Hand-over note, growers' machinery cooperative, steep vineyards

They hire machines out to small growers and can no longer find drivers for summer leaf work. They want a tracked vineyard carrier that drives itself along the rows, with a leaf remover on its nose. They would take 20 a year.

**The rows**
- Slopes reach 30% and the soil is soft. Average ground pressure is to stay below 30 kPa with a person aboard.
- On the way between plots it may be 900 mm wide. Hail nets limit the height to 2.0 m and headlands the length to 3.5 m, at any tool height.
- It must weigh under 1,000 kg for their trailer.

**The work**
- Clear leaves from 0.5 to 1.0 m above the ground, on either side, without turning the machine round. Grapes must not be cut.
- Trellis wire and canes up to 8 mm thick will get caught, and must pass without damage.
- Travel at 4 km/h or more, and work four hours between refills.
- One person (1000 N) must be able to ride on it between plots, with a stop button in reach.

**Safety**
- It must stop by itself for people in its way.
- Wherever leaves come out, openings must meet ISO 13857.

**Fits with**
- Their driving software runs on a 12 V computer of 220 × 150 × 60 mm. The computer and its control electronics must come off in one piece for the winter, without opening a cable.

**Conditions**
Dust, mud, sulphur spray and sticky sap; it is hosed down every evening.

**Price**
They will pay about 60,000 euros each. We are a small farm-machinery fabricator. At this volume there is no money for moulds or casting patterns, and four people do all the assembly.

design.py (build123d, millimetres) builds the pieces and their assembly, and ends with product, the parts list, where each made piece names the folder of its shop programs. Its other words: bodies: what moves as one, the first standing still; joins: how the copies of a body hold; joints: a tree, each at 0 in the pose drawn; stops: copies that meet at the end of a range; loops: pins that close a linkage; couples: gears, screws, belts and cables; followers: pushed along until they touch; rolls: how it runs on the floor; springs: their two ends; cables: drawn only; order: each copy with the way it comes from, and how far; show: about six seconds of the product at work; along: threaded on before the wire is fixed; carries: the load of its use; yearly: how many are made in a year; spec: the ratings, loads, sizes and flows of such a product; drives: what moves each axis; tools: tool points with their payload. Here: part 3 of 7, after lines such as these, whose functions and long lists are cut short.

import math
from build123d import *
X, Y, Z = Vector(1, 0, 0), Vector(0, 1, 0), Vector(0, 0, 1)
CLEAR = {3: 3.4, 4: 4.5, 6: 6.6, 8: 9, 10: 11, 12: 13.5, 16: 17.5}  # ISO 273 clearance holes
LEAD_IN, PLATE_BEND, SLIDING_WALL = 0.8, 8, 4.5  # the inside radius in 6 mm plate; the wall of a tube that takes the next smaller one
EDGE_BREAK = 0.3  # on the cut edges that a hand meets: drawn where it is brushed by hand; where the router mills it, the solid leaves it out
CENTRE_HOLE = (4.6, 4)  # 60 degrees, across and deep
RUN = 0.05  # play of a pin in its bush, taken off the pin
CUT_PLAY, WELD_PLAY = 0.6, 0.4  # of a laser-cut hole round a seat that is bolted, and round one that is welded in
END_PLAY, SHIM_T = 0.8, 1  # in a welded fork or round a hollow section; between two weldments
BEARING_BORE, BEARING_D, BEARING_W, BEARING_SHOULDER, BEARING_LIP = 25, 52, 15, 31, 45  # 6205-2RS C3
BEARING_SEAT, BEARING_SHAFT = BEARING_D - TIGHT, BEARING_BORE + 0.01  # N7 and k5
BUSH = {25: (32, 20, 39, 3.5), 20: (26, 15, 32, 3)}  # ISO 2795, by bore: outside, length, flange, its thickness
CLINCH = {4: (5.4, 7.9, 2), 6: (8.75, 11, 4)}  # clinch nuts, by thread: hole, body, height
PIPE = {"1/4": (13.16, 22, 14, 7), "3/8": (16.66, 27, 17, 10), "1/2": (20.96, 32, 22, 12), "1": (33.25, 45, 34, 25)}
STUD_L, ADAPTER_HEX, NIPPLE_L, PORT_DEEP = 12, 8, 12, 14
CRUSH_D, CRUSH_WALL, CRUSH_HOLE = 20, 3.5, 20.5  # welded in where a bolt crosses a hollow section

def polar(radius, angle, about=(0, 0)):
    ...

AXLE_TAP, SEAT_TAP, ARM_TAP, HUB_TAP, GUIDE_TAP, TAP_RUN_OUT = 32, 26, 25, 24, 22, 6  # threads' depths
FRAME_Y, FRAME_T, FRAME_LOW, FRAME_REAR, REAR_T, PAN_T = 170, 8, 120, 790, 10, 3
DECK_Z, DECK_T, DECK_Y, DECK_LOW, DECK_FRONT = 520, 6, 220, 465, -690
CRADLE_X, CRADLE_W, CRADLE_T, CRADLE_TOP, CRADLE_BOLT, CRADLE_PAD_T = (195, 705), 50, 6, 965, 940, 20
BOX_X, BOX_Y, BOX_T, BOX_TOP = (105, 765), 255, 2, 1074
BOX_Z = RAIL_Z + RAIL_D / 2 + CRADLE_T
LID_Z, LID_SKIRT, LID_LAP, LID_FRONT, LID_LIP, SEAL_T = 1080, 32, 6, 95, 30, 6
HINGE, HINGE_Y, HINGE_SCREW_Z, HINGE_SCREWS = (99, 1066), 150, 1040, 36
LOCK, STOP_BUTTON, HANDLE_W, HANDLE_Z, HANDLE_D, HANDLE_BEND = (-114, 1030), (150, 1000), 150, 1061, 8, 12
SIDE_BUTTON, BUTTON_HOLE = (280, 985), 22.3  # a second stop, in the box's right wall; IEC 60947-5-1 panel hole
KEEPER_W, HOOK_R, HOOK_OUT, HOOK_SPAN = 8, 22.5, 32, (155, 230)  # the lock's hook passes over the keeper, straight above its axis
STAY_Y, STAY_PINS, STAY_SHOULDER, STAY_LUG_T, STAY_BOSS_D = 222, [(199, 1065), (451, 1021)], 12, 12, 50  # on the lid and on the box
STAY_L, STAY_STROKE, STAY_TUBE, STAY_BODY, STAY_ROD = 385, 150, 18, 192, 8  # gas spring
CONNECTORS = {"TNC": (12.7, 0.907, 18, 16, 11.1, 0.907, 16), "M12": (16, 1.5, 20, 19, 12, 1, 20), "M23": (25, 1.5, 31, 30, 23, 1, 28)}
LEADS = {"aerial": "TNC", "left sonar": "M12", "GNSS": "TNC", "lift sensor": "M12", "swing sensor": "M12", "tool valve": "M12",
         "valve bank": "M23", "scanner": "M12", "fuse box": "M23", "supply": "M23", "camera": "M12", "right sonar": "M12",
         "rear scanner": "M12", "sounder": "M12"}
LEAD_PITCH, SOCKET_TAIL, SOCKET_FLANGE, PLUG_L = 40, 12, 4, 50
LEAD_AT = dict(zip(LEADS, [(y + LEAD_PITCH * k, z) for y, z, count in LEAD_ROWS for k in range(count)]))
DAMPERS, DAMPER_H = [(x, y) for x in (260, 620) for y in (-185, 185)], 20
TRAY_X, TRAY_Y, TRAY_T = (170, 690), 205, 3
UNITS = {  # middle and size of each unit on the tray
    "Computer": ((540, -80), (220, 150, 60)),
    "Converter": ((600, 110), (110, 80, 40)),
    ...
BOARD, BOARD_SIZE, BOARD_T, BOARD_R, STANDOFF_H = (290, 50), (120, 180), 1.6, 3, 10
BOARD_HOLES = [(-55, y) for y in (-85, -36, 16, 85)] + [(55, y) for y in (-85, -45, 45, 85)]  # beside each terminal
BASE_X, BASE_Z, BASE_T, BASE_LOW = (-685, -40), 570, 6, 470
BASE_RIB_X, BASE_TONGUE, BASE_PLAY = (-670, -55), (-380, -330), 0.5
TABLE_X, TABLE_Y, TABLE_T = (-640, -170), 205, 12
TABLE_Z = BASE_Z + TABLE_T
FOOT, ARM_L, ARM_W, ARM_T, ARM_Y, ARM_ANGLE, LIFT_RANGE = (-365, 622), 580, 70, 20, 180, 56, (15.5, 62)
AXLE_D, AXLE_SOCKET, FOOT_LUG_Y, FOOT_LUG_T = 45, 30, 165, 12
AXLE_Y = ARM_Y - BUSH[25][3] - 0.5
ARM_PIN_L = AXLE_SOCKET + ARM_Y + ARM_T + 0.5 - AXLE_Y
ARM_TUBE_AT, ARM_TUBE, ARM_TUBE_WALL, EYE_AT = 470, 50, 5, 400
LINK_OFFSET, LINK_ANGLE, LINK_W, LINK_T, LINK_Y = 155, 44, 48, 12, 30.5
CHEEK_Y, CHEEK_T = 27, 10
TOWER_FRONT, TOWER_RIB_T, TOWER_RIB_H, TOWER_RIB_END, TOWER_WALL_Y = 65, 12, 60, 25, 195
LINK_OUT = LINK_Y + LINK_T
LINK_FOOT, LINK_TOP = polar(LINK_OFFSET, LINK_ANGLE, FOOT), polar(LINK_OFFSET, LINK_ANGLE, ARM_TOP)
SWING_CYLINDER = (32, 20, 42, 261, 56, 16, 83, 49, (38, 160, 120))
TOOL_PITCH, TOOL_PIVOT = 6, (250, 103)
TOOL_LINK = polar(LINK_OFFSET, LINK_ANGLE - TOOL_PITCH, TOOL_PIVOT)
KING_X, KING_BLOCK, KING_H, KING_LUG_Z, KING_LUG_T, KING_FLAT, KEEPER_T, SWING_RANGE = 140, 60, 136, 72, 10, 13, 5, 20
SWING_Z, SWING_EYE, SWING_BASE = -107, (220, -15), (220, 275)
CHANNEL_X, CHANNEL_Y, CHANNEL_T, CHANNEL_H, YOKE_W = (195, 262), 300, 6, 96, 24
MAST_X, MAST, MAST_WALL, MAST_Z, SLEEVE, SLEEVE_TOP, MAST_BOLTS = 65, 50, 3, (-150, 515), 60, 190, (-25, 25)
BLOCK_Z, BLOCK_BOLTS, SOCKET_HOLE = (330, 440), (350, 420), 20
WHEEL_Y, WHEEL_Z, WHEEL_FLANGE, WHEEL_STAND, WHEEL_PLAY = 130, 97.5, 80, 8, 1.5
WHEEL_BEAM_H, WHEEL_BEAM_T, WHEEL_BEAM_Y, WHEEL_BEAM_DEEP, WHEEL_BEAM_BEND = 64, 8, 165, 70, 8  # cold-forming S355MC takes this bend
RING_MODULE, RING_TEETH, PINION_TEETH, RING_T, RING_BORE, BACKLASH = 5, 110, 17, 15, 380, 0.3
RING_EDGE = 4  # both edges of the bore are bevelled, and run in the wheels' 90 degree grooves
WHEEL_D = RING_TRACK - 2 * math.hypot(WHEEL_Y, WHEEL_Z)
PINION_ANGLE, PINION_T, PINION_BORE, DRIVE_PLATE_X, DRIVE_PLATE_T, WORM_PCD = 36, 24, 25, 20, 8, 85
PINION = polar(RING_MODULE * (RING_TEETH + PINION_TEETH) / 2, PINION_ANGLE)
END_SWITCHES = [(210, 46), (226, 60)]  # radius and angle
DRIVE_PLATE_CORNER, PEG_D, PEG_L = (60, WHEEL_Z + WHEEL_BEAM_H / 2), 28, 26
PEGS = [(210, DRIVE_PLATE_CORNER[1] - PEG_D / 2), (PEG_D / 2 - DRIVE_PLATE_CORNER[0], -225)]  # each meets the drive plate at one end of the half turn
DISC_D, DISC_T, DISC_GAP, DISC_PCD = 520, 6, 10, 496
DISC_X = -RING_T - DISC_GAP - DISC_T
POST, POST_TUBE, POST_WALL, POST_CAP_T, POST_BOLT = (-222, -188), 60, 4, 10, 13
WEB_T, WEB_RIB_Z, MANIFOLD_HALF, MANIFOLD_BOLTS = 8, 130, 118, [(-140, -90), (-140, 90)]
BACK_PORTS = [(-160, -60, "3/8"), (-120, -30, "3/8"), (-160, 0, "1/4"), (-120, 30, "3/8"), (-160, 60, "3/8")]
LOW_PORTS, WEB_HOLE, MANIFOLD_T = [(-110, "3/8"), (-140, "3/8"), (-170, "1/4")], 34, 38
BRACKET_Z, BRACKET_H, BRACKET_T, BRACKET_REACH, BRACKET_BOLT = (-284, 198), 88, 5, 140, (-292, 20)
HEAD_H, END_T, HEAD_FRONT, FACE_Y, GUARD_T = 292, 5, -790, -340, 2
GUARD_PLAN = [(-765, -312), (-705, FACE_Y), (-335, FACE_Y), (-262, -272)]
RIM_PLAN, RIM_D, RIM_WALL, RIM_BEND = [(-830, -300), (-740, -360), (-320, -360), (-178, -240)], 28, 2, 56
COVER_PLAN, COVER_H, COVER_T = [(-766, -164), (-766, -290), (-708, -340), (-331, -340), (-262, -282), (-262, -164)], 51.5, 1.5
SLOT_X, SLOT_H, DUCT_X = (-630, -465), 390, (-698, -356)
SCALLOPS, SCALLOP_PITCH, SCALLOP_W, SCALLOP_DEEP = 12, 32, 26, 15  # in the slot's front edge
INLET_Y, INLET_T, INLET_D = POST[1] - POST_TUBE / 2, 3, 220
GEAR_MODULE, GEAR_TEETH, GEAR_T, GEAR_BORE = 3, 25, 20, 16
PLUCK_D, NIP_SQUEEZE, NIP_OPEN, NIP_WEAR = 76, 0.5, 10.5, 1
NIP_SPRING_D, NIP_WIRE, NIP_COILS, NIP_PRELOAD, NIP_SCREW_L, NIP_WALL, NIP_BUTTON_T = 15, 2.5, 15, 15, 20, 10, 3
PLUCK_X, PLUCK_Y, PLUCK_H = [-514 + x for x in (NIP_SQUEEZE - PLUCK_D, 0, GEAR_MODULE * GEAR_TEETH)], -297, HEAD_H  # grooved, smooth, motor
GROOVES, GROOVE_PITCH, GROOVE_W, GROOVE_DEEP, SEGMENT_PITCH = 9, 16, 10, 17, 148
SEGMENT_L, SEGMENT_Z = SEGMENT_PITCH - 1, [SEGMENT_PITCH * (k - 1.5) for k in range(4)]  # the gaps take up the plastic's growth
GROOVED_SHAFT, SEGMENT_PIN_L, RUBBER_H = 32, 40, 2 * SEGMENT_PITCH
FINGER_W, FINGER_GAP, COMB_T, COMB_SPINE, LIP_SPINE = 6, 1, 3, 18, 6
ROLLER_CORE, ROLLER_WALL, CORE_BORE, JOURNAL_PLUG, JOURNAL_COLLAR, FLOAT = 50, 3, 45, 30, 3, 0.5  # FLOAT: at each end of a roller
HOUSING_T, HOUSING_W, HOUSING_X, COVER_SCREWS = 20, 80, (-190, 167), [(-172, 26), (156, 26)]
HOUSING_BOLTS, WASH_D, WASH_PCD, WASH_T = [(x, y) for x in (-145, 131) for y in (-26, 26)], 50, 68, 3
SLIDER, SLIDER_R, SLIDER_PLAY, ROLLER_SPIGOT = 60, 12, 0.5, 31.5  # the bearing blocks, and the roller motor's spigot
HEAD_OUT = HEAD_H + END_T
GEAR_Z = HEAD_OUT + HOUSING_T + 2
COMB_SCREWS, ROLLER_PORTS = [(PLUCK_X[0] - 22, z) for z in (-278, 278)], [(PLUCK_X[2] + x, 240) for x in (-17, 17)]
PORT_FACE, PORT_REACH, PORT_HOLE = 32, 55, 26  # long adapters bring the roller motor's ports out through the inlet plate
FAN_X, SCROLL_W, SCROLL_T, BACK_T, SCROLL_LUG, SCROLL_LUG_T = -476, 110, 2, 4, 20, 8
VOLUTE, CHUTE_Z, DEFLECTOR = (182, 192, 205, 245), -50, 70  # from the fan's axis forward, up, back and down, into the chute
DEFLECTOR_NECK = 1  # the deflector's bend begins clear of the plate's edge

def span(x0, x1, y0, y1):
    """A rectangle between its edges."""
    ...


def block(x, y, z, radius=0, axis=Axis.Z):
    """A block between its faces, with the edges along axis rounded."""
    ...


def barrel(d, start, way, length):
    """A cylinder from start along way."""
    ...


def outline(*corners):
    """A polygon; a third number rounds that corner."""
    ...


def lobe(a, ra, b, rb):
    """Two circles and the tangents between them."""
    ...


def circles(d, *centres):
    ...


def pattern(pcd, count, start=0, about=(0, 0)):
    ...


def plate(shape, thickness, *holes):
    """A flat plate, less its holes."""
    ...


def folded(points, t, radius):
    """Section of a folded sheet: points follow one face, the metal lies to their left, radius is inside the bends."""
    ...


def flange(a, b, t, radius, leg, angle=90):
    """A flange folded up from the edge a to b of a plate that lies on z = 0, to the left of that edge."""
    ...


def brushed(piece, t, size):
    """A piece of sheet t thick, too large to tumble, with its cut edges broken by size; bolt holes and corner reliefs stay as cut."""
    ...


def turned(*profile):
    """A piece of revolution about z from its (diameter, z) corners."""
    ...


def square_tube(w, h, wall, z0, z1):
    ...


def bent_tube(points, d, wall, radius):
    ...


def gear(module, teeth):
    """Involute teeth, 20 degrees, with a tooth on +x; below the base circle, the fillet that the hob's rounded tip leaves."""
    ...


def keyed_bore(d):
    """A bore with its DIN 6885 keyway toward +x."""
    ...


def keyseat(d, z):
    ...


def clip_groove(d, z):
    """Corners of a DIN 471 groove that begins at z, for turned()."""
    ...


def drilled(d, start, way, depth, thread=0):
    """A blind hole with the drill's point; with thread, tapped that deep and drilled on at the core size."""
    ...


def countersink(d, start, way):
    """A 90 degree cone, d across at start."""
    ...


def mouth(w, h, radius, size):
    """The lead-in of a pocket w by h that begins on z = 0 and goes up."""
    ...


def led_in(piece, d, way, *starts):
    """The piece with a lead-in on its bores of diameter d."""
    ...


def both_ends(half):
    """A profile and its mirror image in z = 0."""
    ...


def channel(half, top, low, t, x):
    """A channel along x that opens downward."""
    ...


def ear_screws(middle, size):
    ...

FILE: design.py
# Computer box

def make_box_body():
    with BuildPart() as part:
        section = folded([(-BOX_Y, BOX_TOP), (-BOX_Y, BOX_Z), (BOX_Y, BOX_Z), (BOX_Y, BOX_TOP)], BOX_T, BOX_T)
        extrude(Plane.YZ.offset(BOX_X[0] + BOX_T) * section, BOX_X[1] - BOX_X[0] - 2 * BOX_T, dir=X)
        add([barrel(CLEAR[8], (x, -BOX_Y, CRADLE_BOLT), Y, 2 * BOX_Y) for x in CRADLE_X], mode=Mode.SUBTRACT)
        add([barrel(CLEAR[6], (*at, BOX_Z), Z, BOX_T) for at in DAMPERS], mode=Mode.SUBTRACT)
        add([barrel(d, (x, BOX_Y, z), -Y, BOX_T) for d, (x, z) in ((CLEAR[6], STAY_PINS[1]), (BUTTON_HOLE, SIDE_BUTTON))], mode=Mode.SUBTRACT)
    return part.part


def box_end(*holes):
    return plate(outline((-BOX_Y, BOX_Z, 2 * BOX_T), (BOX_Y, BOX_Z, 2 * BOX_T), (BOX_Y, BOX_TOP), (-BOX_Y, BOX_TOP)), BOX_T, *holes)


HINGE_HOLES = [(way * HINGE_Y + y * HINGE_SCREWS / 2, HINGE_SCREW_Z) for way in (-1, 1) for y in (-1, 1)]


def make_box_front():
    return box_end(circles(CLINCH[6][0], *HINGE_HOLES), *[circles(CONNECTORS[kind][0] + 0.3, LEAD_AT[name]) for name, kind in LEADS.items()])


def make_box_rear(edge_break=EDGE_BREAK):
    with BuildSketch() as lock_hole:
        with Locations(LOCK):
            Circle(9.6)
            Rectangle(20, 16.2, mode=Mode.INTERSECT)
    return brushed(box_end(lock_hole.sketch, circles(BUTTON_HOLE, STOP_BUTTON)), BOX_T, edge_break)


def make_lid(edge_break=EDGE_BREAK):
    """Upside down, with its top on z = 0."""
    t, rear, half = BOX_T, BOX_X[1] + LID_LAP - 2 * BOX_T, BOX_Y + LID_LAP - 2 * BOX_T
    skirt = LID_SKIRT - 2 * t
    with BuildPart() as part:
        extrude(span(LID_FRONT, rear, -half, half), t)
        add([flange((LID_FRONT, -half), (rear, -half), t, t, skirt), flange((rear, -half), (rear, half), t, t, skirt),
             flange((rear, half), (LID_FRONT, half), t, t, skirt)])
        add(Pos(0, 0, t) * Rot(180, 0, 0) * flange((LID_FRONT, half), (LID_FRONT, -half), t, t, LID_LIP, 50))  # the lip over the hinges
    return brushed(part.part, BOX_T, edge_break)


def make_lid_seal():
    return plate(span(BOX_X[0] - 1, BOX_X[1] + 1, -BOX_Y - 1, BOX_Y + 1), SEAL_T, span(BOX_X[0] + 11, BOX_X[1] - 7, 11 - BOX_Y, BOX_Y - 11))


HANDLE_PATH = [(0, -HANDLE_W / 2), (28, -HANDLE_W / 2), (28, HANDLE_W / 2), (0, HANDLE_W / 2)]


def make_lid_handle():
    return bent_tube(HANDLE_PATH, HANDLE_D, 0, HANDLE_BEND)


def make_keeper():
    lid, toe, tip = LID_Z - BOX_T, LOCK[1] + HOOK_R - 0.5, BOX_X[1] - 8
    return plate(outline((tip - 60, lid), (tip - 60, lid - 6), (tip - 30, toe - 10, 6), (tip, toe - 10, 3), (tip, toe, 3), (tip - 16, toe, 2), (tip - 16, lid)), KEEPER_W)


def make_stay_lug():
    seat = LID_Z - BOX_T - STAY_PINS[0][1]
    return plate(outline((-12, seat), (-12, -12, 10), (12, -12, 10), (12, seat)), STAY_LUG_T, circles(6, (0, 0)))


STAY_BOSS_L = BOX_Y - BOX_T - STAY_Y - STAY_SHOULDER / 2


def make_stay_boss():
    """Its foot spreads the gas spring's push over the box's wall."""
    return turned((6, 0), (STAY_BOSS_D, 0), (STAY_BOSS_D, 4), (20, 8), (20, STAY_BOSS_L), (6, STAY_BOSS_L))


def stay_eye(x, way):
    with BuildPart() as part:
        add([barrel(16, (x, 0, -5), Z, 10), block((x, x + 20 * way), (-6.4, 6.4), (-5, 5))])
        add(barrel(8.1, (x, 0, -5), Z, 10), mode=Mode.SUBTRACT)
    return part.part


def make_gas_spring_tube():
    with BuildPart() as part:
        add(barrel(STAY_TUBE, (20, 0, 0), X, STAY_BODY))
        fillet(part.edges().filter_by(GeomType.CIRCLE), 2)
        add(barrel(STAY_ROD + 0.2, (26, 0, 0), X, STAY_BODY), mode=Mode.SUBTRACT)
        add(stay_eye(0, 1))
    return part.part


def make_gas_spring_rod():
    """From its eye toward -x."""
    with BuildPart() as part:
        add([barrel(STAY_ROD, (-20, 0, 0), -X, STAY_L - STAY_STROKE - 48), stay_eye(0, -1)])
    return part.part


def make_hinge_leaf():
    """Along z; the leaf lies on the box's front."""
    wall = BOX_X[0] - HINGE[0]
    with BuildPart() as part:
        add([barrel(10, (0, 0, z), Z, 14.8) for z in (-30, 15.2)])
        add(barrel(5, (0, 0, -30), Z, 60))
        add(block((wall - 3, wall), (-38, -6), (-30, 30)))
        add([block((wall - 3, wall), (-6, 0), (z, z + 14.8)) for z in (-30, 15.2)])
        add([barrel(CLEAR[6], (0, HINGE_SCREW_Z - HINGE[1], z), X, wall) for z in (-HINGE_SCREWS / 2, HINGE_SCREWS / 2)], mode=Mode.SUBTRACT)
    return part.part


def make_hinge_knuckle():
    with BuildPart() as part:
        add([barrel(10, (0, 0, -15), Z, 30), block((-2, 2), (0, LID_Z - BOX_T - HINGE[1]), (-15, 15))])
        Cylinder(2.55, 30, mode=Mode.SUBTRACT)
    return part.part


def make_lock_barrel():
    with BuildPart() as part:
        add(turned((13.1, -16), (19, -16), (19, 0), (23, 0), (21, 2.5), (13.1, 2.5)))
        add([block((-10, 10), (way * 8, way * 10), (-16, 0)) for way in (-1, 1)], mode=Mode.SUBTRACT)
    return part.part


def make_lock_plug():
    with BuildPart() as part:
        add(turned((0, -16), (13, -16), (13, 2.5), (0, 2.5)))
        add(block((-4, 4), (-4, 4), (-18, -16)))
        add([block((-3.7, 3.7), (-1, 1), (-7, 2.5)), barrel(4, (0, 0, -18), Z, 9.5)], mode=Mode.SUBTRACT)
    return part.part


def make_lock_cam():
    """A hook, drawn open; its tip is eased, to draw the lid down."""
    tip, heel = HOOK_SPAN
    with BuildSketch() as shape:
        with BuildLine():
            ThreePointArc(polar(HOOK_OUT, tip), polar(HOOK_OUT, (tip + heel) / 2), polar(HOOK_OUT, heel))
            Polyline(polar(HOOK_OUT, heel), polar(HOOK_R, heel))
            ThreePointArc(polar(HOOK_R, heel), polar(HOOK_R, heel - 30), polar(HOOK_R, tip + 12))
            Polyline(polar(HOOK_R, tip + 12), polar(HOOK_R + 3, tip), polar(HOOK_OUT, tip))
        make_face()
        add(lobe((0, 0), 8, polar(HOOK_OUT - 6, heel), 5.5))
    return plate(shape.sketch, 2, span(-4, 4, -4, 4))


def make_panel_nut(d, flats, height):
    with BuildSketch() as shape:
        RegularPolygon(flats / 2, 6, major_radius=False)
    return plate(shape.sketch, height, circles(d, (0, 0)))


def make_stop_body():
    return turned((0, -47), (21, -47), (21, -13), (22, -13), (22, 0), (29.5, 0), (29.5, 11), (0, 11))


def make_stop_head():
    return turned((0, 11), (18, 11), (18, 20), (40, 20), (40, 32), (30, 39), (0, 39))


def make_lead_socket(kind):
    """Its flange lies on z = 0; the contacts and the key of its insert are left off"""
    tail, _, disc, _, coupling, *_ = CONNECTORS[kind]
    return turned((0, -SOCKET_TAIL), (tail, -SOCKET_TAIL), (tail, 0), (disc, 0), (disc, SOCKET_FLANGE), (coupling, SOCKET_FLANGE),
                  (coupling, SOCKET_FLANGE + 10), (0, SOCKET_FLANGE + 10))


def make_lead_plug(kind):
    *_, coupling, _, grip = CONNECTORS[kind]
    return turned((coupling, 0), (grip, 0), (grip, 14), (grip - 2, 16), (grip - 2, PLUG_L - 14), (grip / 2, PLUG_L), (0, PLUG_L), (0, 9), (coupling, 9))


def make_socket_nut(kind):
    return make_panel_nut(CONNECTORS[kind][0], CONNECTORS[kind][3], 4)


BOARD_SCREWS = [(BOARD[0] + x, BOARD[1] + y) for x, y in BOARD_HOLES]
UNIT_SCREWS = [at for unit in UNITS.values() for at in ear_screws(*unit)]


def make_tray():
    with BuildSketch() as shape:
        with Locations((sum(TRAY_X) / 2, 0)):
            RectangleRounded(TRAY_X[1] - TRAY_X[0], 2 * TRAY_Y, 10)
    return plate(shape.sketch, TRAY_T, circles(CLEAR[6], *DAMPERS), circles(4.2, *BOARD_SCREWS),
                 circles(CLINCH[4][0], *UNIT_SCREWS))


def make_unit(size, finned=False):
    """A cased unit with two ears."""
    length, width, height = size
    with BuildPart() as part:
        add(plate(span(-length / 2 - 14, length / 2 + 14, -12, 12), 3, circles(CLEAR[4], *pattern(length + 14, 2))))
        add(block((-length / 2, length / 2), (-width / 2, width / 2), (0, height), 4))
        if finned:
            with Locations((0, 0, height)):
                with GridLocations(0, 10, 1, 13):
                    Box(length, 6, 24, mode=Mode.SUBTRACT)
    return part.part


def make_valve_board():
    with BuildSketch() as shape:
        RectangleRounded(*BOARD_SIZE, BOARD_R)
    return plate(shape.sketch, BOARD_T, circles(3.2, *BOARD_HOLES))

# Lift

def make_arm_base(edge_break=EDGE_BREAK):
    half = DECK_Y + BASE_PLAY + BASE_T
    with BuildPart() as part:
        add(channel(half, BASE_Z, BASE_LOW, BASE_T, BASE_X))
        add(block((-450, -350), (-half, half), (BASE_LOW - 20, 512), 10, Axis.Y), mode=Mode.SUBTRACT)
    return brushed(part.part, BASE_T, edge_break)


def make_base_rib():
    """The arm base stands on two of these, over the frame sides."""
    (front, rear), (first, last), top, tip = BASE_RIB_X, BASE_TONGUE, BASE_Z - BASE_T, DECK_Z - DECK_T + 1
    return plate(outline((front, DECK_Z), (first, DECK_Z), (first, tip + 2), (first + 2, tip), (last - 2, tip), (last, tip + 2), (last, DECK_Z),
                         (rear, DECK_Z), (rear, top), (front, top)), FRAME_T)


def make_table(edge_break=EDGE_BREAK):
    (front, rear), half = TABLE_X, TABLE_Y
    with BuildSketch() as window:
        with Locations((-500, 0)):
            RectangleRounded(150, 220, 60)
    return brushed(plate(outline((front, -half, 150), (rear, -half, 60), (rear, half, 60), (front, half, 150)), TABLE_T, window.sketch), TABLE_T, edge_break)


def make_foot_lug():
    low = TABLE_Z - FOOT[1]
    return plate(outline((-60, low), (60, low), (26, 38, 30), (-26, 38, 30)), FOOT_LUG_T, circles(AXLE_D + WELD_PLAY, (0, 0)))


def make_tower():
    low = TABLE_Z - LINK_FOOT[1]
    front, rear, knee = -TOWER_FRONT, TABLE_X[1] - LINK_FOOT[0], low + TOWER_RIB_H
    return plate(outline((front, low), (rear, low), (rear, knee), (24, 30, 26), (-24, 30, 26), (front, knee)), CHEEK_T, circles(20, (0, 0)))


def cross_rib(end, low):
    """It takes the towers' pull across the machine, out to the ribs over the frame sides; y from the table's top."""
    half = [(end, low), (end, TOWER_RIB_END), (LINK_OUT + 2 * CHEEK_T, TOWER_RIB_H, 30)]
    return plate(outline(*half, *[(-y, *rest) for y, *rest in half[::-1]]), TOWER_RIB_T)


def make_tower_rib(edge_break=EDGE_BREAK):
    """On the table before the towers; the foot lugs are set against its ends."""
    return brushed(cross_rib(FOOT_LUG_Y - FOOT_LUG_T, 0), TOWER_RIB_T, edge_break)


def make_tower_wall(edge_break=EDGE_BREAK):
    """Behind towers and table, and welded to the arm base itself, so that the table's edge weld is not prised up."""
    return brushed(cross_rib(TOWER_WALL_Y, -TABLE_T), TOWER_RIB_T, edge_break)


def make_arm_axle():
    with BuildPart() as part:
        add(turned(*both_ends([(AXLE_D, AXLE_Y - 1), (AXLE_D - 2, AXLE_Y), (25 + 2 * LEAD_IN, AXLE_Y), (25, AXLE_Y - LEAD_IN),
                               (25, AXLE_Y - AXLE_SOCKET), (0, AXLE_Y - AXLE_SOCKET)])))
        add([drilled(12, Z * way * (AXLE_Y - AXLE_SOCKET), -Z * way, ARM_TAP + TAP_RUN_OUT, ARM_TAP) for way in (-1, 1)], mode=Mode.SUBTRACT)
    return part.part


def make_arm_pin():
    d = 25 - RUN
    return turned((CLEAR[12], -5), (38, -5), (40, -4), (40, 0), (d, 0), (d, ARM_PIN_L - 1), (d - 2, ARM_PIN_L), (CLEAR[12], ARM_PIN_L))


def pin_profile(d, grip):
    end = grip + 5
    return [(0, -3), (d + 8, -3), (d + 8, 0), (d - RUN, 0), *clip_groove(d, grip), (d - RUN, end - 1), (d - RUN - 2, end), (CENTRE_HOLE[0], end), (0, end - CENTRE_HOLE[1])]


PINS = {  # diameter and grip
    "Link pin": (20, 2 * LINK_OUT + END_PLAY),
    "Tower pin": (20, 2 * (LINK_OUT + 0.5 + CHEEK_T) + END_PLAY),
    "King pin": (25, KING_LUG_T - 2 * SWING_Z + END_PLAY),
    "Lever pin": (16, -2 * (SWING_Z + KING_LUG_Z) + END_PLAY),
    "Channel pin": (16, CHANNEL_H + END_PLAY),
}


def make_link_pin():
    return turned(*pin_profile(*PINS["Link pin"]))


def make_tower_pin():
    return turned(*pin_profile(*PINS["Tower pin"]))


def make_king_pin():
    with BuildPart() as part:
        add(turned(*pin_profile(*PINS["King pin"])))
        add(block((KING_FLAT, 20), (-20, 20), (-3, 0)), mode=Mode.SUBTRACT)
    return part.part


def make_pin_keeper():
    return plate(span(MAST_X + SLEEVE / 2 + 8, KING_X - KING_FLAT - 0.5, -15, 15), KEEPER_T)


def make_lever_pin():
    return turned(*pin_profile(*PINS["Lever pin"]))


def make_channel_pin():
    return turned(*pin_profile(*PINS["Channel pin"]))


def make_arm(edge_break=EDGE_BREAK):
    eyes = [(0, 0, 0), (ARM_L, 0, 0)]
    return brushed(led_in(plate(lobe((0, 0), ARM_W / 2, (ARM_L, 0), ARM_W / 2), ARM_T, circles(BUSH[25][0], *eyes)), BUSH[25][0], Z, *eyes), ARM_T, edge_break)


def make_top_link(edge_break=EDGE_BREAK):
    link = plate(lobe((0, 0), LINK_W / 2, (ARM_L, 0), LINK_W / 2), LINK_T, circles(BUSH[20][0], (0, 0), (ARM_L, 0)))
    return brushed(led_in(link, BUSH[20][0], -Z, (0, 0, LINK_T), (ARM_L, 0, LINK_T)), LINK_T, edge_break)


def make_arm_tube():
    return square_tube(ARM_TUBE, ARM_TUBE, ARM_TUBE_WALL, -ARM_Y, ARM_Y)


def make_eye_lug():
    root = ARM_TUBE_AT - ARM_TUBE / 2 - EYE_AT
    return plate(outline((root, -17), (root, 17), (0, 25, 25), (-25, 25, 18), (-25, -25, 18), (0, -25, 25)), CHEEK_T, circles(20, (0, 0)))


def cylinder_eye(x, way, pin, width):
    with BuildPart() as part:
        add([barrel(2 * pin, (x, -width / 2, 0), Y, width), block((x, x + way * (pin + 6)), (-12, 12), (-0.8 * pin, 0.8 * pin))])
        add(barrel(pin + 0.1, (x, -width / 2, 0), Y, width), mode=Mode.SUBTRACT)
    return part.part


def make_cylinder_barrel(bore, rod, tube, closed, stroke, pin, rear_w, front_w, ports):
    """The rear pin lies along y at the origin, the rod points to +x and the ports face +z."""
    rear, front = pin + 4, closed - pin - 16
    with BuildPart() as part:
        add(barrel(tube, (rear, 0, 0), X, front - rear))
        chamfer(part.edges().filter_by(GeomType.CIRCLE), 2)
        add([barrel(21, (x, 0, 0), Z, tube / 2 + 10) for x in ports])
        add([barrel(bore, (ports[0] - 4, 0, 0), X, ports[1] - ports[0] + 4), barrel(rod + 0.1, (ports[1], 0, 0), X, closed)], mode=Mode.SUBTRACT)
        add(cylinder_eye(0, 1, pin, rear_w))
    return part.part


def make_cylinder_rod(bore, rod, tube, closed, stroke, pin, rear_w, front_w, ports):
    tail = ports[0] - 4
    with BuildPart() as part:
        add([barrel(bore - 0.1, (tail, 0, 0), X, ports[1] - tail - stroke), barrel(rod, (tail, 0, 0), X, closed - pin - 2 - tail)])
        add(cylinder_eye(closed, -1, pin, front_w))
    return part.part


# Tool carrier and side swing

CHANNEL_TOP = SWING_Z + CHANNEL_H / 2


def make_carrier_cheek(edge_break=EDGE_BREAK):
    """Its yoke goes round the swing channel, and is welded to the web and both flanges."""
    front, heel = KING_X + KING_BLOCK / 2, PLATE_BEND + CHANNEL_T - 1
    web, low = CHANNEL_X[1] + WELD_PLAY / 2, CHANNEL_TOP - CHANNEL_H - WELD_PLAY / 2
    with BuildSketch() as shape:
        add(outline((front, CHANNEL_TOP), (web, CHANNEL_TOP, heel), (web, low, heel), (CHANNEL_X[0], low), (CHANNEL_X[0], low - YOKE_W / 2, 6),
                    (web + YOKE_W, low - YOKE_W - 4, 30), (web + YOKE_W, CHANNEL_TOP + 4, 20), (244, -10, 30), (244, 50, 30),
                    polar(20, -50, TOOL_LINK), polar(20, 130, TOOL_LINK), (222, 136, 30), (front, KING_H / 2 - 6)))
        add(lobe(TOOL_PIVOT, 38, TOOL_LINK, 26))
    return brushed(plate(shape.sketch, CHEEK_T, circles(AXLE_D + WELD_PLAY, TOOL_PIVOT), circles(20, TOOL_LINK)), CHEEK_T, edge_break)


def make_king_block():
    with BuildPart() as part:
        Box(KING_BLOCK, KING_BLOCK, KING_H)
        Cylinder(BUSH[25][0] / 2, KING_H, mode=Mode.SUBTRACT)
        add([countersink(BUSH[25][0] + 2 * LEAD_IN, Z * way * KING_H / 2, -Z * way) for way in (-1, 1)], mode=Mode.SUBTRACT)
    return part.part


def make_swing_channel(edge_break=EDGE_BREAK):
    """A tongue of its top flange takes the cylinder's push straight to the king block."""
    (front, rear), half = CHANNEL_X, CHANNEL_H / 2
    with BuildPart() as part:
        section = folded([(front, -half), (rear, -half), (rear, half), (front, half)], CHANNEL_T, PLATE_BEND)
        extrude(Plane.XZ.offset(CHEEK_Y) * section, CHANNEL_Y + CHEEK_Y, dir=Y)
        add(block((KING_X + KING_BLOCK / 2, front), (-CHEEK_Y, CHEEK_Y), (half - CHANNEL_T, half)))
        add(barrel(16, (*SWING_BASE, -half), Z, CHANNEL_H), mode=Mode.SUBTRACT)
        add([barrel(26, (rear, SWING_BASE[1] - port, 0), -X, CHANNEL_T) for port in SWING_CYLINDER[-1]], mode=Mode.SUBTRACT)
    return brushed(part.part, CHANNEL_T, edge_break)


def king_lug():
    root = MAST_X + SLEEVE / 2
    with BuildSketch() as shape:
        add(span(root, KING_X, -24, 24))
        add(circles(56, (KING_X, 0)))
    return shape.sketch


def make_king_lug():
    return plate(king_lug(), KING_LUG_T, circles(25, (KING_X, 0)))


def make_swing_lever():
    with BuildSketch() as shape:
        add([king_lug(), lobe((KING_X, 0), 27, SWING_EYE, 19)])
    return plate(shape.sketch, KING_LUG_T, circles(25, (KING_X, 0)), circles(16, SWING_EYE))


def make_mast_sleeve():
    with BuildPart() as part:
        add(square_tube(SLEEVE, SLEEVE, SLIDING_WALL, MAST_Z[0], SLEEVE_TOP))
        chamfer([edge for end in part.faces().filter_by(Axis.Z) for edge in end.edges()], EDGE_BREAK)
        add([barrel(CLEAR[12], (0, -SLEEVE, z), Y, 2 * SLEEVE) for z in MAST_BOLTS], mode=Mode.SUBTRACT)
    return part.part


def make_mast():
    with BuildPart() as part:
        add(square_tube(MAST, MAST, MAST_WALL, *MAST_Z))
        chamfer([edge for end in part.faces().filter_by(Axis.Z) for edge in end.edges()], EDGE_BREAK)
        add([barrel(CRUSH_HOLE, (0, -MAST, z), Y, 2 * MAST) for z in MAST_BOLTS], mode=Mode.SUBTRACT)
        add([barrel(CLEAR[8], (0, 0, z), X, MAST) for z in BLOCK_BOLTS], mode=Mode.SUBTRACT)
        add([barrel(SOCKET_HOLE, (0, 0, z), -X, MAST) for z in BLOCK_BOLTS], mode=Mode.SUBTRACT)  # bolt and socket pass here
    return part.part


def make_mast_crush_tube():
    return make_spacer(CRUSH_D, CRUSH_D - 2 * CRUSH_WALL, MAST)


def make_tool_valve():
    """Flow control for the head and the swivel's valve; x from its mounting face."""
    low, top = BLOCK_Z
    with BuildPart() as part:
        add(block((0, 110), (-40, 30), BLOCK_Z, 4))
        add([barrel(28, (40, -12, top), Z, 52), barrel(22, (88, 5, top), Z, 18), barrel(8, (88, 5, top), Z, 33), block((70, 110), (-20, 30), (low - 18, low), 4)])
        add([barrel(16, (x, -40, z), -Y, 5) for x, z in ((18, top - 40), (36, top - 62), (92, top - 30))])  # plugs
        add([barrel(8, (0, 0, z), X, 26) for z in BLOCK_BOLTS], mode=Mode.SUBTRACT)
    return part.part


def make_flow_knob():
    return turned((0, 15), (7.94, 15), (7.94, 0), (54, 0), (54, 24), (48, 28), (0, 28))


# Swivel

def make_wheel_beam(edge_break=EDGE_BREAK):
    """Its web lies on z = 0, x runs across the machine, and its flanges taper toward the wheels."""
    half, t, end, deep = WHEEL_BEAM_H / 2, WHEEL_BEAM_T, WHEEL_BEAM_Y, WHEEL_BEAM_DEEP
    seat, notch = MAST_X - SLEEVE / 2 - WHEEL_STAND, (SLEEVE + END_PLAY) / 2
    with BuildPart() as part:
        extrude(Plane.YZ * folded([(-half, deep), (-half, 0), (half, 0), (half, deep)], t, WHEEL_BEAM_BEND), end, both=True)
        shape = outline((-end, 0), (end, 0), (end, 32), (end - 55, deep), (notch, deep), (notch, seat), (-notch, seat), (-notch, deep), (55 - end, deep), (-end, 32))
        extrude(Plane.XZ * shape, half, both=True, mode=Mode.INTERSECT)
        extrude(circles(CLEAR[16], (-WHEEL_Y, 0), (WHEEL_Y, 0)), t, mode=Mode.SUBTRACT)  # the play sets the ring to the pinion
    return brushed(part.part, WHEEL_BEAM_T, edge_break)


def make_guide_wheel():
    """The ring runs on the flanks of its groove, and clears the flanges."""
    face, flank = RING_T / 2, WHEEL_D + RING_EDGE
    rim = face + WHEEL_STAND - 1.7
    half = [(flank - 2 * RING_EDGE - 3, face - RING_EDGE - 1.5), (flank + 2 * WHEEL_PLAY, face + WHEEL_PLAY), (WHEEL_FLANGE, face + WHEEL_PLAY),
            (WHEEL_FLANGE, rim - 3), (WHEEL_FLANGE - 4, rim), (20.1, rim)]
    return turned(*[(d, z - face) for d, z in both_ends(half)])


def make_guide_stud():
    """Its eccentric, which sets the wheel to the ring, is drawn centred"""
    top = WHEEL_STAND - 1.6
    low = -RING_T - top
    return turned((0, low - 2), (28, low - 2), (28, low), (20, low), (20, top), (28, top), (28, WHEEL_STAND), (16, WHEEL_STAND), (16, 34), (0, 34))


SWITCH_PLACES = [polar(*place) for place in END_SWITCHES]
WORM_BOLTS = pattern(WORM_PCD, 4, 45, PINION)


def make_drive_plate():
    (inner, low), outer, top = DRIVE_PLATE_CORNER, PINION[0] + 56, PINION[1] + 56
    shape = outline((inner, low), (outer, low, 15), (outer, top, 15), (inner, top, 12))
    return plate(shape, DRIVE_PLATE_T, circles(40, PINION), circles(CLEAR[8], *WORM_BOLTS), circles(12, *SWITCH_PLACES))


def make_worm_drive():
    """Its flange lies on z = 0 and the shaft points to -z; the orbital motor points to -x."""
    with BuildPart() as part:
        add(block((-50, 50), (-50, 50), (0, 90), 12))
        add([barrel(56, (-50, 55, 45), X, 100), barrel(62, (-50, 55, 45), -X, 105), barrel(39.8, (0, 0, 0), -Z, 6)])
        add(barrel(30.1, (0, 0, -6), Z, 76), mode=Mode.SUBTRACT)
        add([barrel(8, (*at, 0), Z, 16) for at in pattern(WORM_PCD, 4, 45)], mode=Mode.SUBTRACT)
    return part.part


PINION_X = (PINION_T - RING_T) / 2  # its rear face


def make_worm_shaft():
    """Along z, from the pinion's rear face."""
    back = PINION_X - DRIVE_PLATE_X - DRIVE_PLATE_T - 70
    with BuildPart() as part:
        add(turned((0, back), (30, back), (30, 0), (PINION_BORE - RUN, 0), *clip_groove(PINION_BORE, PINION_T), (PINION_BORE - RUN, PINION_T + 4), (0, PINION_T + 4)))
        add(keyseat(PINION_BORE, PINION_T / 2), mode=Mode.SUBTRACT)
    return part.part


def make_pinion():
    return led_in(plate(gear(RING_MODULE, PINION_TEETH), PINION_T, keyed_bore(PINION_BORE)), PINION_BORE, Z, (0, 0, 0))


DISC_BOLTS = pattern(DISC_PCD, 8, 22.5)
RING_MARKS = [polar(radius, angle + turn) for (radius, angle), turn in zip(END_SWITCHES, (0, 180))]  # the end switches read these


def ring_plate(shape):
    return plate(shape, RING_T, circles(RING_BORE, (0, 0)), circles(10, *DISC_BOLTS), circles(12, *PEGS), circles(16, *RING_MARKS))


def make_ring_gear():
    with BuildPart() as part:
        add(ring_plate(gear(RING_MODULE, RING_TEETH)))
        add([countersink(RING_BORE + 2 * RING_EDGE, Z * z, way) for z, way in ((0, Z), (RING_T, -Z))], mode=Mode.SUBTRACT)
    return part.part


def make_disc():
    return plate(circles(DISC_D, (0, 0)), DISC_T, circles(CLEAR[10], *DISC_BOLTS), circles(60, (0, 0)))


def make_spacer(d, bore, height):
    return plate(circles(d, (0, 0)), height, circles(bore, (0, 0)))


def make_proximity_switch(length):
    return barrel(12, (0, 0, 0), Z, length)


POST_REAR, POST_END = POST[0] + POST_TUBE / 2, HEAD_H - SHIM_T - POST_CAP_T


def make_head_web(edge_break=EDGE_BREAK):
    shape = outline((POST_REAR, -WEB_RIB_Z - 20), (DISC_X, -WEB_RIB_Z - 45), (DISC_X, WEB_RIB_Z + 45), (POST_REAR, WEB_RIB_Z + 20))
    return brushed(plate(shape, WEB_T, circles(WEB_HOLE, *[port[:2] for port in BACK_PORTS]), circles(CLEAR[8], *MANIFOLD_BOLTS)), WEB_T, edge_break)


def make_head_rib(edge_break=EDGE_BREAK):
    """It reaches round the post, and is welded to two of its faces."""
    root, flank, tip = POST[1] + WEB_T / 2, POST[1] + POST_TUBE / 2, POST_REAR - POST_TUBE + 7
    return brushed(plate(outline((POST_REAR, root), (DISC_X, root), (DISC_X, 150), (DISC_X - 15, 150), (tip, flank + 18, 10), (tip, flank), (POST_REAR, flank)), DISC_T), DISC_T, edge_break)


MANIFOLD_PORTS = [*[((x - MANIFOLD_BOLTS[0][0], z, 0), -Z, size) for x, z, size in BACK_PORTS],  # place, way out and thread
                  *[((x - MANIFOLD_BOLTS[0][0], -MANIFOLD_HALF, MANIFOLD_T / 2), -Y, size) for x, size in LOW_PORTS]]


def make_manifold():
    """z from its mounting face."""
    with BuildPart() as part:
        add(block((-45, 45), (-MANIFOLD_HALF, MANIFOLD_HALF), (0, MANIFOLD_T), 3))
        add([barrel(22, (x, y, MANIFOLD_T), Z, 8) for x, y in ((-15, 70), (18, 40), (10, -20), (-15, -70))])  # valve cartridges
        add([barrel(PIPE[size][0], port, -way, PORT_DEEP) for port, way, size in MANIFOLD_PORTS], mode=Mode.SUBTRACT)
        add([barrel(8, (0, z, 0), Z, 18) for _, z in MANIFOLD_BOLTS], mode=Mode.SUBTRACT)
    return part.part


def make_head_post():
    with BuildPart() as part:
        add(square_tube(POST_TUBE, POST_TUBE, POST_WALL, -POST_END, POST_END))
        add([barrel(CLEAR[8], (POST_TUBE / 2, 0, z + BRACKET_H / 2), -X, POST_WALL) for z in BRACKET_Z], mode=Mode.SUBTRACT)
    return part.part


POST_BOLTS = [(-POST_BOLT, -POST_BOLT), (POST_BOLT, POST_BOLT)]


def make_post_cap():
    with BuildSketch() as shape:
        RectangleRounded(POST_TUBE, POST_TUBE, 6)
    return plate(shape.sketch, POST_CAP_T, circles(10, *POST_BOLTS))


def make_head_bracket():
    """It wraps the post from behind; its cheeks taper upward."""
    t, half = BRACKET_T, POST_TUBE / 2 + BRACKET_T
    tip, inner = half - BRACKET_REACH, half + END_PLAY
    with BuildPart() as part:
        extrude(folded([(tip, -half), (half, -half), (half, inner), (tip, inner)], t, t), BRACKET_H)
        extrude(Plane.XZ * outline((half, 0), (half, BRACKET_H), (-5, BRACKET_H), (tip, 16), (tip, 0)), inner, both=True, mode=Mode.INTERSECT)
        add(barrel(CLEAR[8], (half, 0, BRACKET_H / 2), -X, t), mode=Mode.SUBTRACT)
        add(barrel(CLEAR[8], (BRACKET_BOLT[0] - POST[0], -half, BRACKET_BOLT[1]), Y, t), mode=Mode.SUBTRACT)
        add(block((tip, -POST_TUBE / 2), (0, inner), (0, BRACKET_H)), mode=Mode.SUBTRACT)  # the inner cheek is short
    return part.part


# Leaf remover

BRACKET_BOLTS = [(BRACKET_BOLT[0], z + BRACKET_BOLT[1]) for z in BRACKET_Z]
HOUSING_HOLES = [(PLUCK_X[1] + x, PLUCK_Y + y) for x, y in HOUSING_BOLTS]
GROOVE_Z = [GROOVE_PITCH * (k - (GROOVES - 1) / 2) for k in range(GROOVES)]
FINGER_Z = [middle + z for middle in SEGMENT_Z for z in GROOVE_Z]


def make_inlet_plate(edge_break=EDGE_BREAK):
    """At the chute's mouth it is folded away from the vines, as a deflector."""
    t, root = INLET_T, HEAD_FRONT - DEFLECTOR_NECK
    with BuildPart() as part:
        add(plate(span(HEAD_FRONT, POST[0] - POST_TUBE / 2 - 4, -HEAD_H, HEAD_H), t, circles(INLET_D, (FAN_X, 0)),
                  circles(CLEAR[8], *BRACKET_BOLTS), circles(CLEAR[6], *COMB_SCREWS), circles(PORT_HOLE, *ROLLER_PORTS)))
        extrude(span(root, HEAD_FRONT, -VOLUTE[3], CHUTE_Z), t)
        add(Pos(0, 0, t) * Rot(180, 0, 0) * flange((root, VOLUTE[3]), (root, -CHUTE_Z), t, t, DEFLECTOR, 45))
    return brushed(part.part, INLET_T, edge_break)


def make_end_plate():
    inner = POST[1] + POST_TUBE / 2 + 6
    shape = outline((*RIM_PLAN[0], 0), *[(*at, RIM_BEND) for at in RIM_PLAN[1:3]], RIM_PLAN[3], (RIM_PLAN[3][0], inner, 12), (RIM_PLAN[0][0], inner, 12))
    half = PLUCK_D / 2 + FINGER_GAP
    with BuildSketch() as opening:  # the comb, the rollers and the motor go in here
        add(span(PLUCK_X[0] - half - NIP_OPEN, PLUCK_X[2] + half, PLUCK_Y - half, PLUCK_Y + half))
        fillet(opening.vertices(), 20)
    return plate(shape, END_T, opening.sketch, circles(CLEAR[8], *HOUSING_HOLES), circles(CLEAR[10], *[(POST[0] + x, POST[1] + y) for x, y in POST_BOLTS]))


def make_guard(edge_break=EDGE_BREAK):
    with BuildPart() as part:
        extrude(folded([GUARD_PLAN[0], (*GUARD_PLAN[1], 20), (*GUARD_PLAN[2], 40), GUARD_PLAN[3]], GUARD_T, GUARD_T), HEAD_H, both=True)
        add(block(SLOT_X, (FACE_Y - 1, FACE_Y + GUARD_T + 1), (-SLOT_H / 2, SLOT_H / 2), 3, Axis.Y), mode=Mode.SUBTRACT)
        with BuildSketch(Plane.XZ.offset(-FACE_Y)):
            with Locations((SLOT_X[0], 0)):
                with GridLocations(0, SCALLOP_PITCH, 1, SCALLOPS):
                    add(outline((0, -SCALLOP_W / 2), (0, SCALLOP_W / 2), (-SCALLOP_DEEP, 0, 3)))
        extrude(amount=-GUARD_T, mode=Mode.SUBTRACT)
    return brushed(part.part, GUARD_T, edge_break)


def make_duct_wall():
    return plate(span(FACE_Y + GUARD_T, INLET_Y, -HEAD_H, HEAD_H), GUARD_T)


LIP_ROOT = Vector(SLOT_X[1] + GUARD_T, FACE_Y + GUARD_T)
LIP_WAY = Vector(PLUCK_X[1], PLUCK_Y) - LIP_ROOT


def make_duct_lip(edge_break=EDGE_BREAK):
    """Its fingers keep leaves on the rubber roller, and let the air pass round it."""
    tip = LIP_WAY.length - PLUCK_D / 2 - FINGER_GAP
    with BuildPart() as part:
        with BuildSketch():
            add(span(0, LIP_SPINE, -HEAD_H, HEAD_H))
            with Locations(*[(tip / 2, z) for z in FINGER_Z]):
                Rectangle(tip, FINGER_W)
        extrude(amount=GUARD_T)
    return brushed(part.part, GUARD_T, edge_break)


def make_head_rim():
    return bent_tube(RIM_PLAN, RIM_D, RIM_WALL, RIM_BEND)


def make_tube_plug():
    bore = RIM_D - 2 * RIM_WALL + 0.06
    return turned((0, 4), (RIM_D - 5, 4), (RIM_D - 1, 2), (RIM_D - 1, 0), (bore, 0), (bore, -10), (bore - 2, -12), (bore - 5, -12), (bore - 5, 0), (0, 0))


def make_grommet():
    lip, bore = PORT_HOLE + 4, PORT_HOLE - 3.6
    return turned((bore, -2), (lip - 2, -2), (lip, 0), (PORT_HOLE, 0), (PORT_HOLE, INLET_T), (lip, INLET_T), (lip - 2, INLET_T + 2), (bore, INLET_T + 2))


COVER_HOLES = [(PLUCK_X[1] + x, PLUCK_Y + y) for x, y in COVER_SCREWS]


def make_gear_cover(edge_break=EDGE_BREAK):
    """Upside down, with its top on z = 0."""
    plan = [(x, -y) for x, y in COVER_PLAN[::-1]]
    with BuildPart() as part:
        add(plate(outline(*plan), COVER_T, circles(CLEAR[6], *[(x, -y) for x, y in COVER_HOLES])))
        for a, b in zip(plan, plan[1:] + plan[:1]):
            relief = (Vector(b) - Vector(a)).normalized() * COVER_T / 2
            add(flange(Vector(a) + relief, Vector(b) - relief, COVER_T, COVER_T, COVER_H - 2 * COVER_T))
    return brushed(part.part, COVER_T, edge_break)


MOTOR_SCREWS = pattern(45, 3, 0, (PLUCK_X[2] - PLUCK_X[1], 0))
GROOVED_AT, MOTOR_AT, POCKET_DEEP = PLUCK_X[0] - PLUCK_X[1], PLUCK_X[2] - PLUCK_X[1], BEARING_W + 2 * FLOAT
WASH_SCREWS = pattern(WASH_PCD, 2, 0, (MOTOR_AT, 0))
NIP_Z, NIP_SEAT = POCKET_DEEP / 2, HOUSING_X[0] + NIP_SCREW_L + NIP_BUTTON_T
NIP_FITTED = GROOVED_AT - SLIDER / 2 - NIP_SEAT
SLIDER_POCKETS = [(0, SLIDER + SLIDER_PLAY, SLIDER + SLIDER_PLAY, SLIDER_R - 2),  # middle, length, width and corner
                  (GROOVED_AT + (NIP_WEAR - NIP_OPEN) / 2, SLIDER + NIP_WEAR + NIP_OPEN, SLIDER + SLIDER_PLAY, SLIDER_R - 2)]
SPRING_POCKET = (HOUSING_X[0] + NIP_WALL + 38, 76, NIP_SPRING_D + 1, 5)
POCKET_MIDDLES = [(x, 0) for x, *_ in SLIDER_POCKETS]


def housing(*holes):
    """z = 0 lies on the end plate; x is measured from the smooth roller. The bearing blocks lie in its pockets."""
    with BuildPart() as part:
        add(plate(span(*HOUSING_X, -HOUSING_W / 2, HOUSING_W / 2), HOUSING_T, circles(BEARING_LIP, *POCKET_MIDDLES), circles(CLEAR[8], *HOUSING_BOLTS), *holes))
        chamfer(part.faces().sort_by(Axis.Z)[-1].outer_wire().edges(), EDGE_BREAK)
        add([countersink(BEARING_LIP + 2 * EDGE_BREAK, (*at, HOUSING_T), -Z) for at in POCKET_MIDDLES], mode=Mode.SUBTRACT)
        for x, length, width, corner in [*SLIDER_POCKETS, SPRING_POCKET]:
            add(block((x - length / 2, x + length / 2), (-width / 2, width / 2), (0, POCKET_DEEP), corner), mode=Mode.SUBTRACT)
        add([Pos(x, 0) * mouth(*size, LEAD_IN) for x, *size in SLIDER_POCKETS], mode=Mode.SUBTRACT)
        add(barrel(8, (HOUSING_X[0], 0, NIP_Z), X, NIP_WALL + 1), mode=Mode.SUBTRACT)
    return part.part


def make_bearing_housing():
    """The upper one, which carries the motor and the gear cover."""
    with BuildPart() as part:
        add(housing(circles(ROLLER_SPIGOT, (MOTOR_AT, 0)), circles(CLEAR[6], *MOTOR_SCREWS), circles(6, *COVER_SCREWS)))
        add(countersink(ROLLER_SPIGOT + 2 * LEAD_IN, (MOTOR_AT, 0, 0), Z), mode=Mode.SUBTRACT)
        extrude(Plane.XY.offset(HOUSING_T - 7) * circles(11, *MOTOR_SCREWS), 7, mode=Mode.SUBTRACT)
    return part.part


def make_lower_housing():
    """Pulp is hosed out of the suction chamber through its port."""
    return housing(circles(WASH_D, (MOTOR_AT, 0)), circles(6, *WASH_SCREWS))


def make_wash_cover():
    screws = pattern(WASH_PCD, 2)
    with BuildSketch() as shape:
        add([lobe((0, 0), WASH_D / 2 + 5, screw, 9) for screw in screws])
    return plate(shape.sketch, WASH_T, circles(CLEAR[6], *screws))


def make_bearing_block():
    with BuildSketch() as shape:
        RectangleRounded(SLIDER, SLIDER, SLIDER_R)
    return led_in(plate(shape.sketch, BEARING_W, circles(BEARING_SEAT, (0, 0))), BEARING_SEAT, -Z, (0, 0, BEARING_W))


def make_nip_spring():
    return make_spacer(NIP_SPRING_D, NIP_SPRING_D - 2 * NIP_WIRE, NIP_FITTED)


def make_spring_button():
    """The spring stands on z = 0, and the screw's tip bears on its back."""
    pilot = NIP_SPRING_D - 2 * NIP_WIRE - 0.5
    return turned((0, -NIP_BUTTON_T), (NIP_SPRING_D, -NIP_BUTTON_T), (NIP_SPRING_D, 0), (pilot, 0), (pilot, 7), (pilot - 2, 8), (0, 8))


JOURNAL_SEAT, JOURNAL_GEAR, JOURNAL_D = HEAD_OUT + FLOAT - PLUCK_H, GEAR_Z - PLUCK_H, CORE_BORE + 0.05


def gear_end(z):
    """Corners of a shaft's end for a roller gear that begins at z."""
    d = GEAR_BORE - RUN
    return [(d, z), *clip_groove(GEAR_BORE, z + GEAR_T), (d, z + GEAR_T + 3.5), (d - 1, z + GEAR_T + 4), (0, z + GEAR_T + 4)]


def journal(*end):
    """It is pressed into a roller's core, whose end lies on z = 0, as far as its collar."""
    return turned((0, -JOURNAL_PLUG), (JOURNAL_D - 2, -JOURNAL_PLUG), (JOURNAL_D, 1 - JOURNAL_PLUG), (JOURNAL_D, 0), (ROLLER_CORE, 0), (ROLLER_CORE, JOURNAL_COLLAR),
                  (BEARING_SHOULDER, JOURNAL_COLLAR), (BEARING_SHOULDER, JOURNAL_SEAT), (BEARING_SHAFT, JOURNAL_SEAT),
                  (BEARING_SHAFT, JOURNAL_GEAR - LEAD_IN), (BEARING_BORE - 2 * LEAD_IN, JOURNAL_GEAR), *end)


def make_lower_journal():
    return journal((0, JOURNAL_GEAR))


def make_upper_journal():
    with BuildPart() as part:
        add(journal(*gear_end(JOURNAL_GEAR)))
        add(keyseat(GEAR_BORE, JOURNAL_GEAR + GEAR_T / 2), mode=Mode.SUBTRACT)
    return part.part


def make_roller_core():
    """Both ends are bored true to the outside."""
    seat = PLUCK_H - JOURNAL_PLUG - 2
    return turned(*both_ends([(ROLLER_CORE, PLUCK_H), (CORE_BORE + 1, PLUCK_H), (CORE_BORE, PLUCK_H - 0.5), (CORE_BORE, seat), (ROLLER_CORE - 2 * ROLLER_WALL, seat)]))


SEGMENT_BORE, GROOVED_SEAT = GROOVED_SHAFT + 0.2, HEAD_OUT + FLOAT
GROOVED_END = GROOVED_SEAT + BEARING_W + 1

def make_grooved_shaft():
    """It is thin and solid, to leave the grooves their depth."""
    seat, end = GROOVED_SEAT, GROOVED_END
    with BuildPart() as part:
        add(turned(*both_ends([(GROOVED_SHAFT, seat - 0.5), (GROOVED_SHAFT - 1, seat), (BEARING_SHAFT, seat), (BEARING_SHAFT, end - LEAD_IN), (BEARING_BORE - 2 * LEAD_IN, end), (0, end)])))
        add([barrel(6, (-GROOVED_SHAFT, 0, z), X, 2 * GROOVED_SHAFT) for z in SEGMENT_Z], mode=Mode.SUBTRACT)
    return part.part


def make_grooved_segment():
    root, half, end = PLUCK_D - 2 * GROOVE_DEEP, GROOVE_W / 2, SEGMENT_L / 2
    grooves = [corner for z in GROOVE_Z for corner in ((PLUCK_D, z - half), (root, z - half), (root, z + half), (PLUCK_D, z + half))]
    with BuildPart() as part:
        add(turned((SEGMENT_BORE, -end), (PLUCK_D, -end), *grooves, (PLUCK_D, end), (SEGMENT_BORE, end)))
        add(barrel(6, (-PLUCK_D, 0, 0), X, 2 * PLUCK_D), mode=Mode.SUBTRACT)  # the pin lies below the middle groove's floor
    return part.part


RUBBER_BORE = ROLLER_CORE + 0.2


def make_rubber_sleeve():
    return turned(*both_ends([(PLUCK_D, RUBBER_H), (RUBBER_BORE, RUBBER_H)]))


def make_roller_gear():
    return led_in(plate(gear(GEAR_MODULE, GEAR_TEETH), GEAR_T, keyed_bore(GEAR_BORE)), GEAR_BORE, Z, (0, 0, 0))


MOTOR_PORTS = [(x - PLUCK_X[2], PORT_FACE, z - HEAD_OUT) for x, z in ROLLER_PORTS]


def make_roller_motor():
    """Its face lies on z = 0 and the shaft points up."""
    with BuildPart() as part:
        add(turned((0, -122), (56, -122), (60, -120), (60, 0), (ROLLER_SPIGOT - RUN, 0), (ROLLER_SPIGOT - RUN, 5), (20.1, 5), (20.1, -60), (0, -60)))
        add(block((-29, 29), (0, PORT_FACE), (MOTOR_PORTS[0][2] - 14, MOTOR_PORTS[0][2] + 14)))
        add([barrel(PIPE["3/8"][0], port, -Y, PORT_DEEP) for port in MOTOR_PORTS], mode=Mode.SUBTRACT)
        add(barrel(20.1, (0, 0, -60), Z, 60), mode=Mode.SUBTRACT)
        add([barrel(6, (*at, 0), -Z, 12) for at in pattern(45, 3)], mode=Mode.SUBTRACT)
    return part.part


def make_roller_motor_shaft():
    seat = GEAR_Z - HEAD_OUT
    with BuildPart() as part:
        add(turned((0, -60), (20, -60), (20, seat), *gear_end(seat)))
        add(keyseat(GEAR_BORE, seat + GEAR_T / 2), mode=Mode.SUBTRACT)
    return part.part
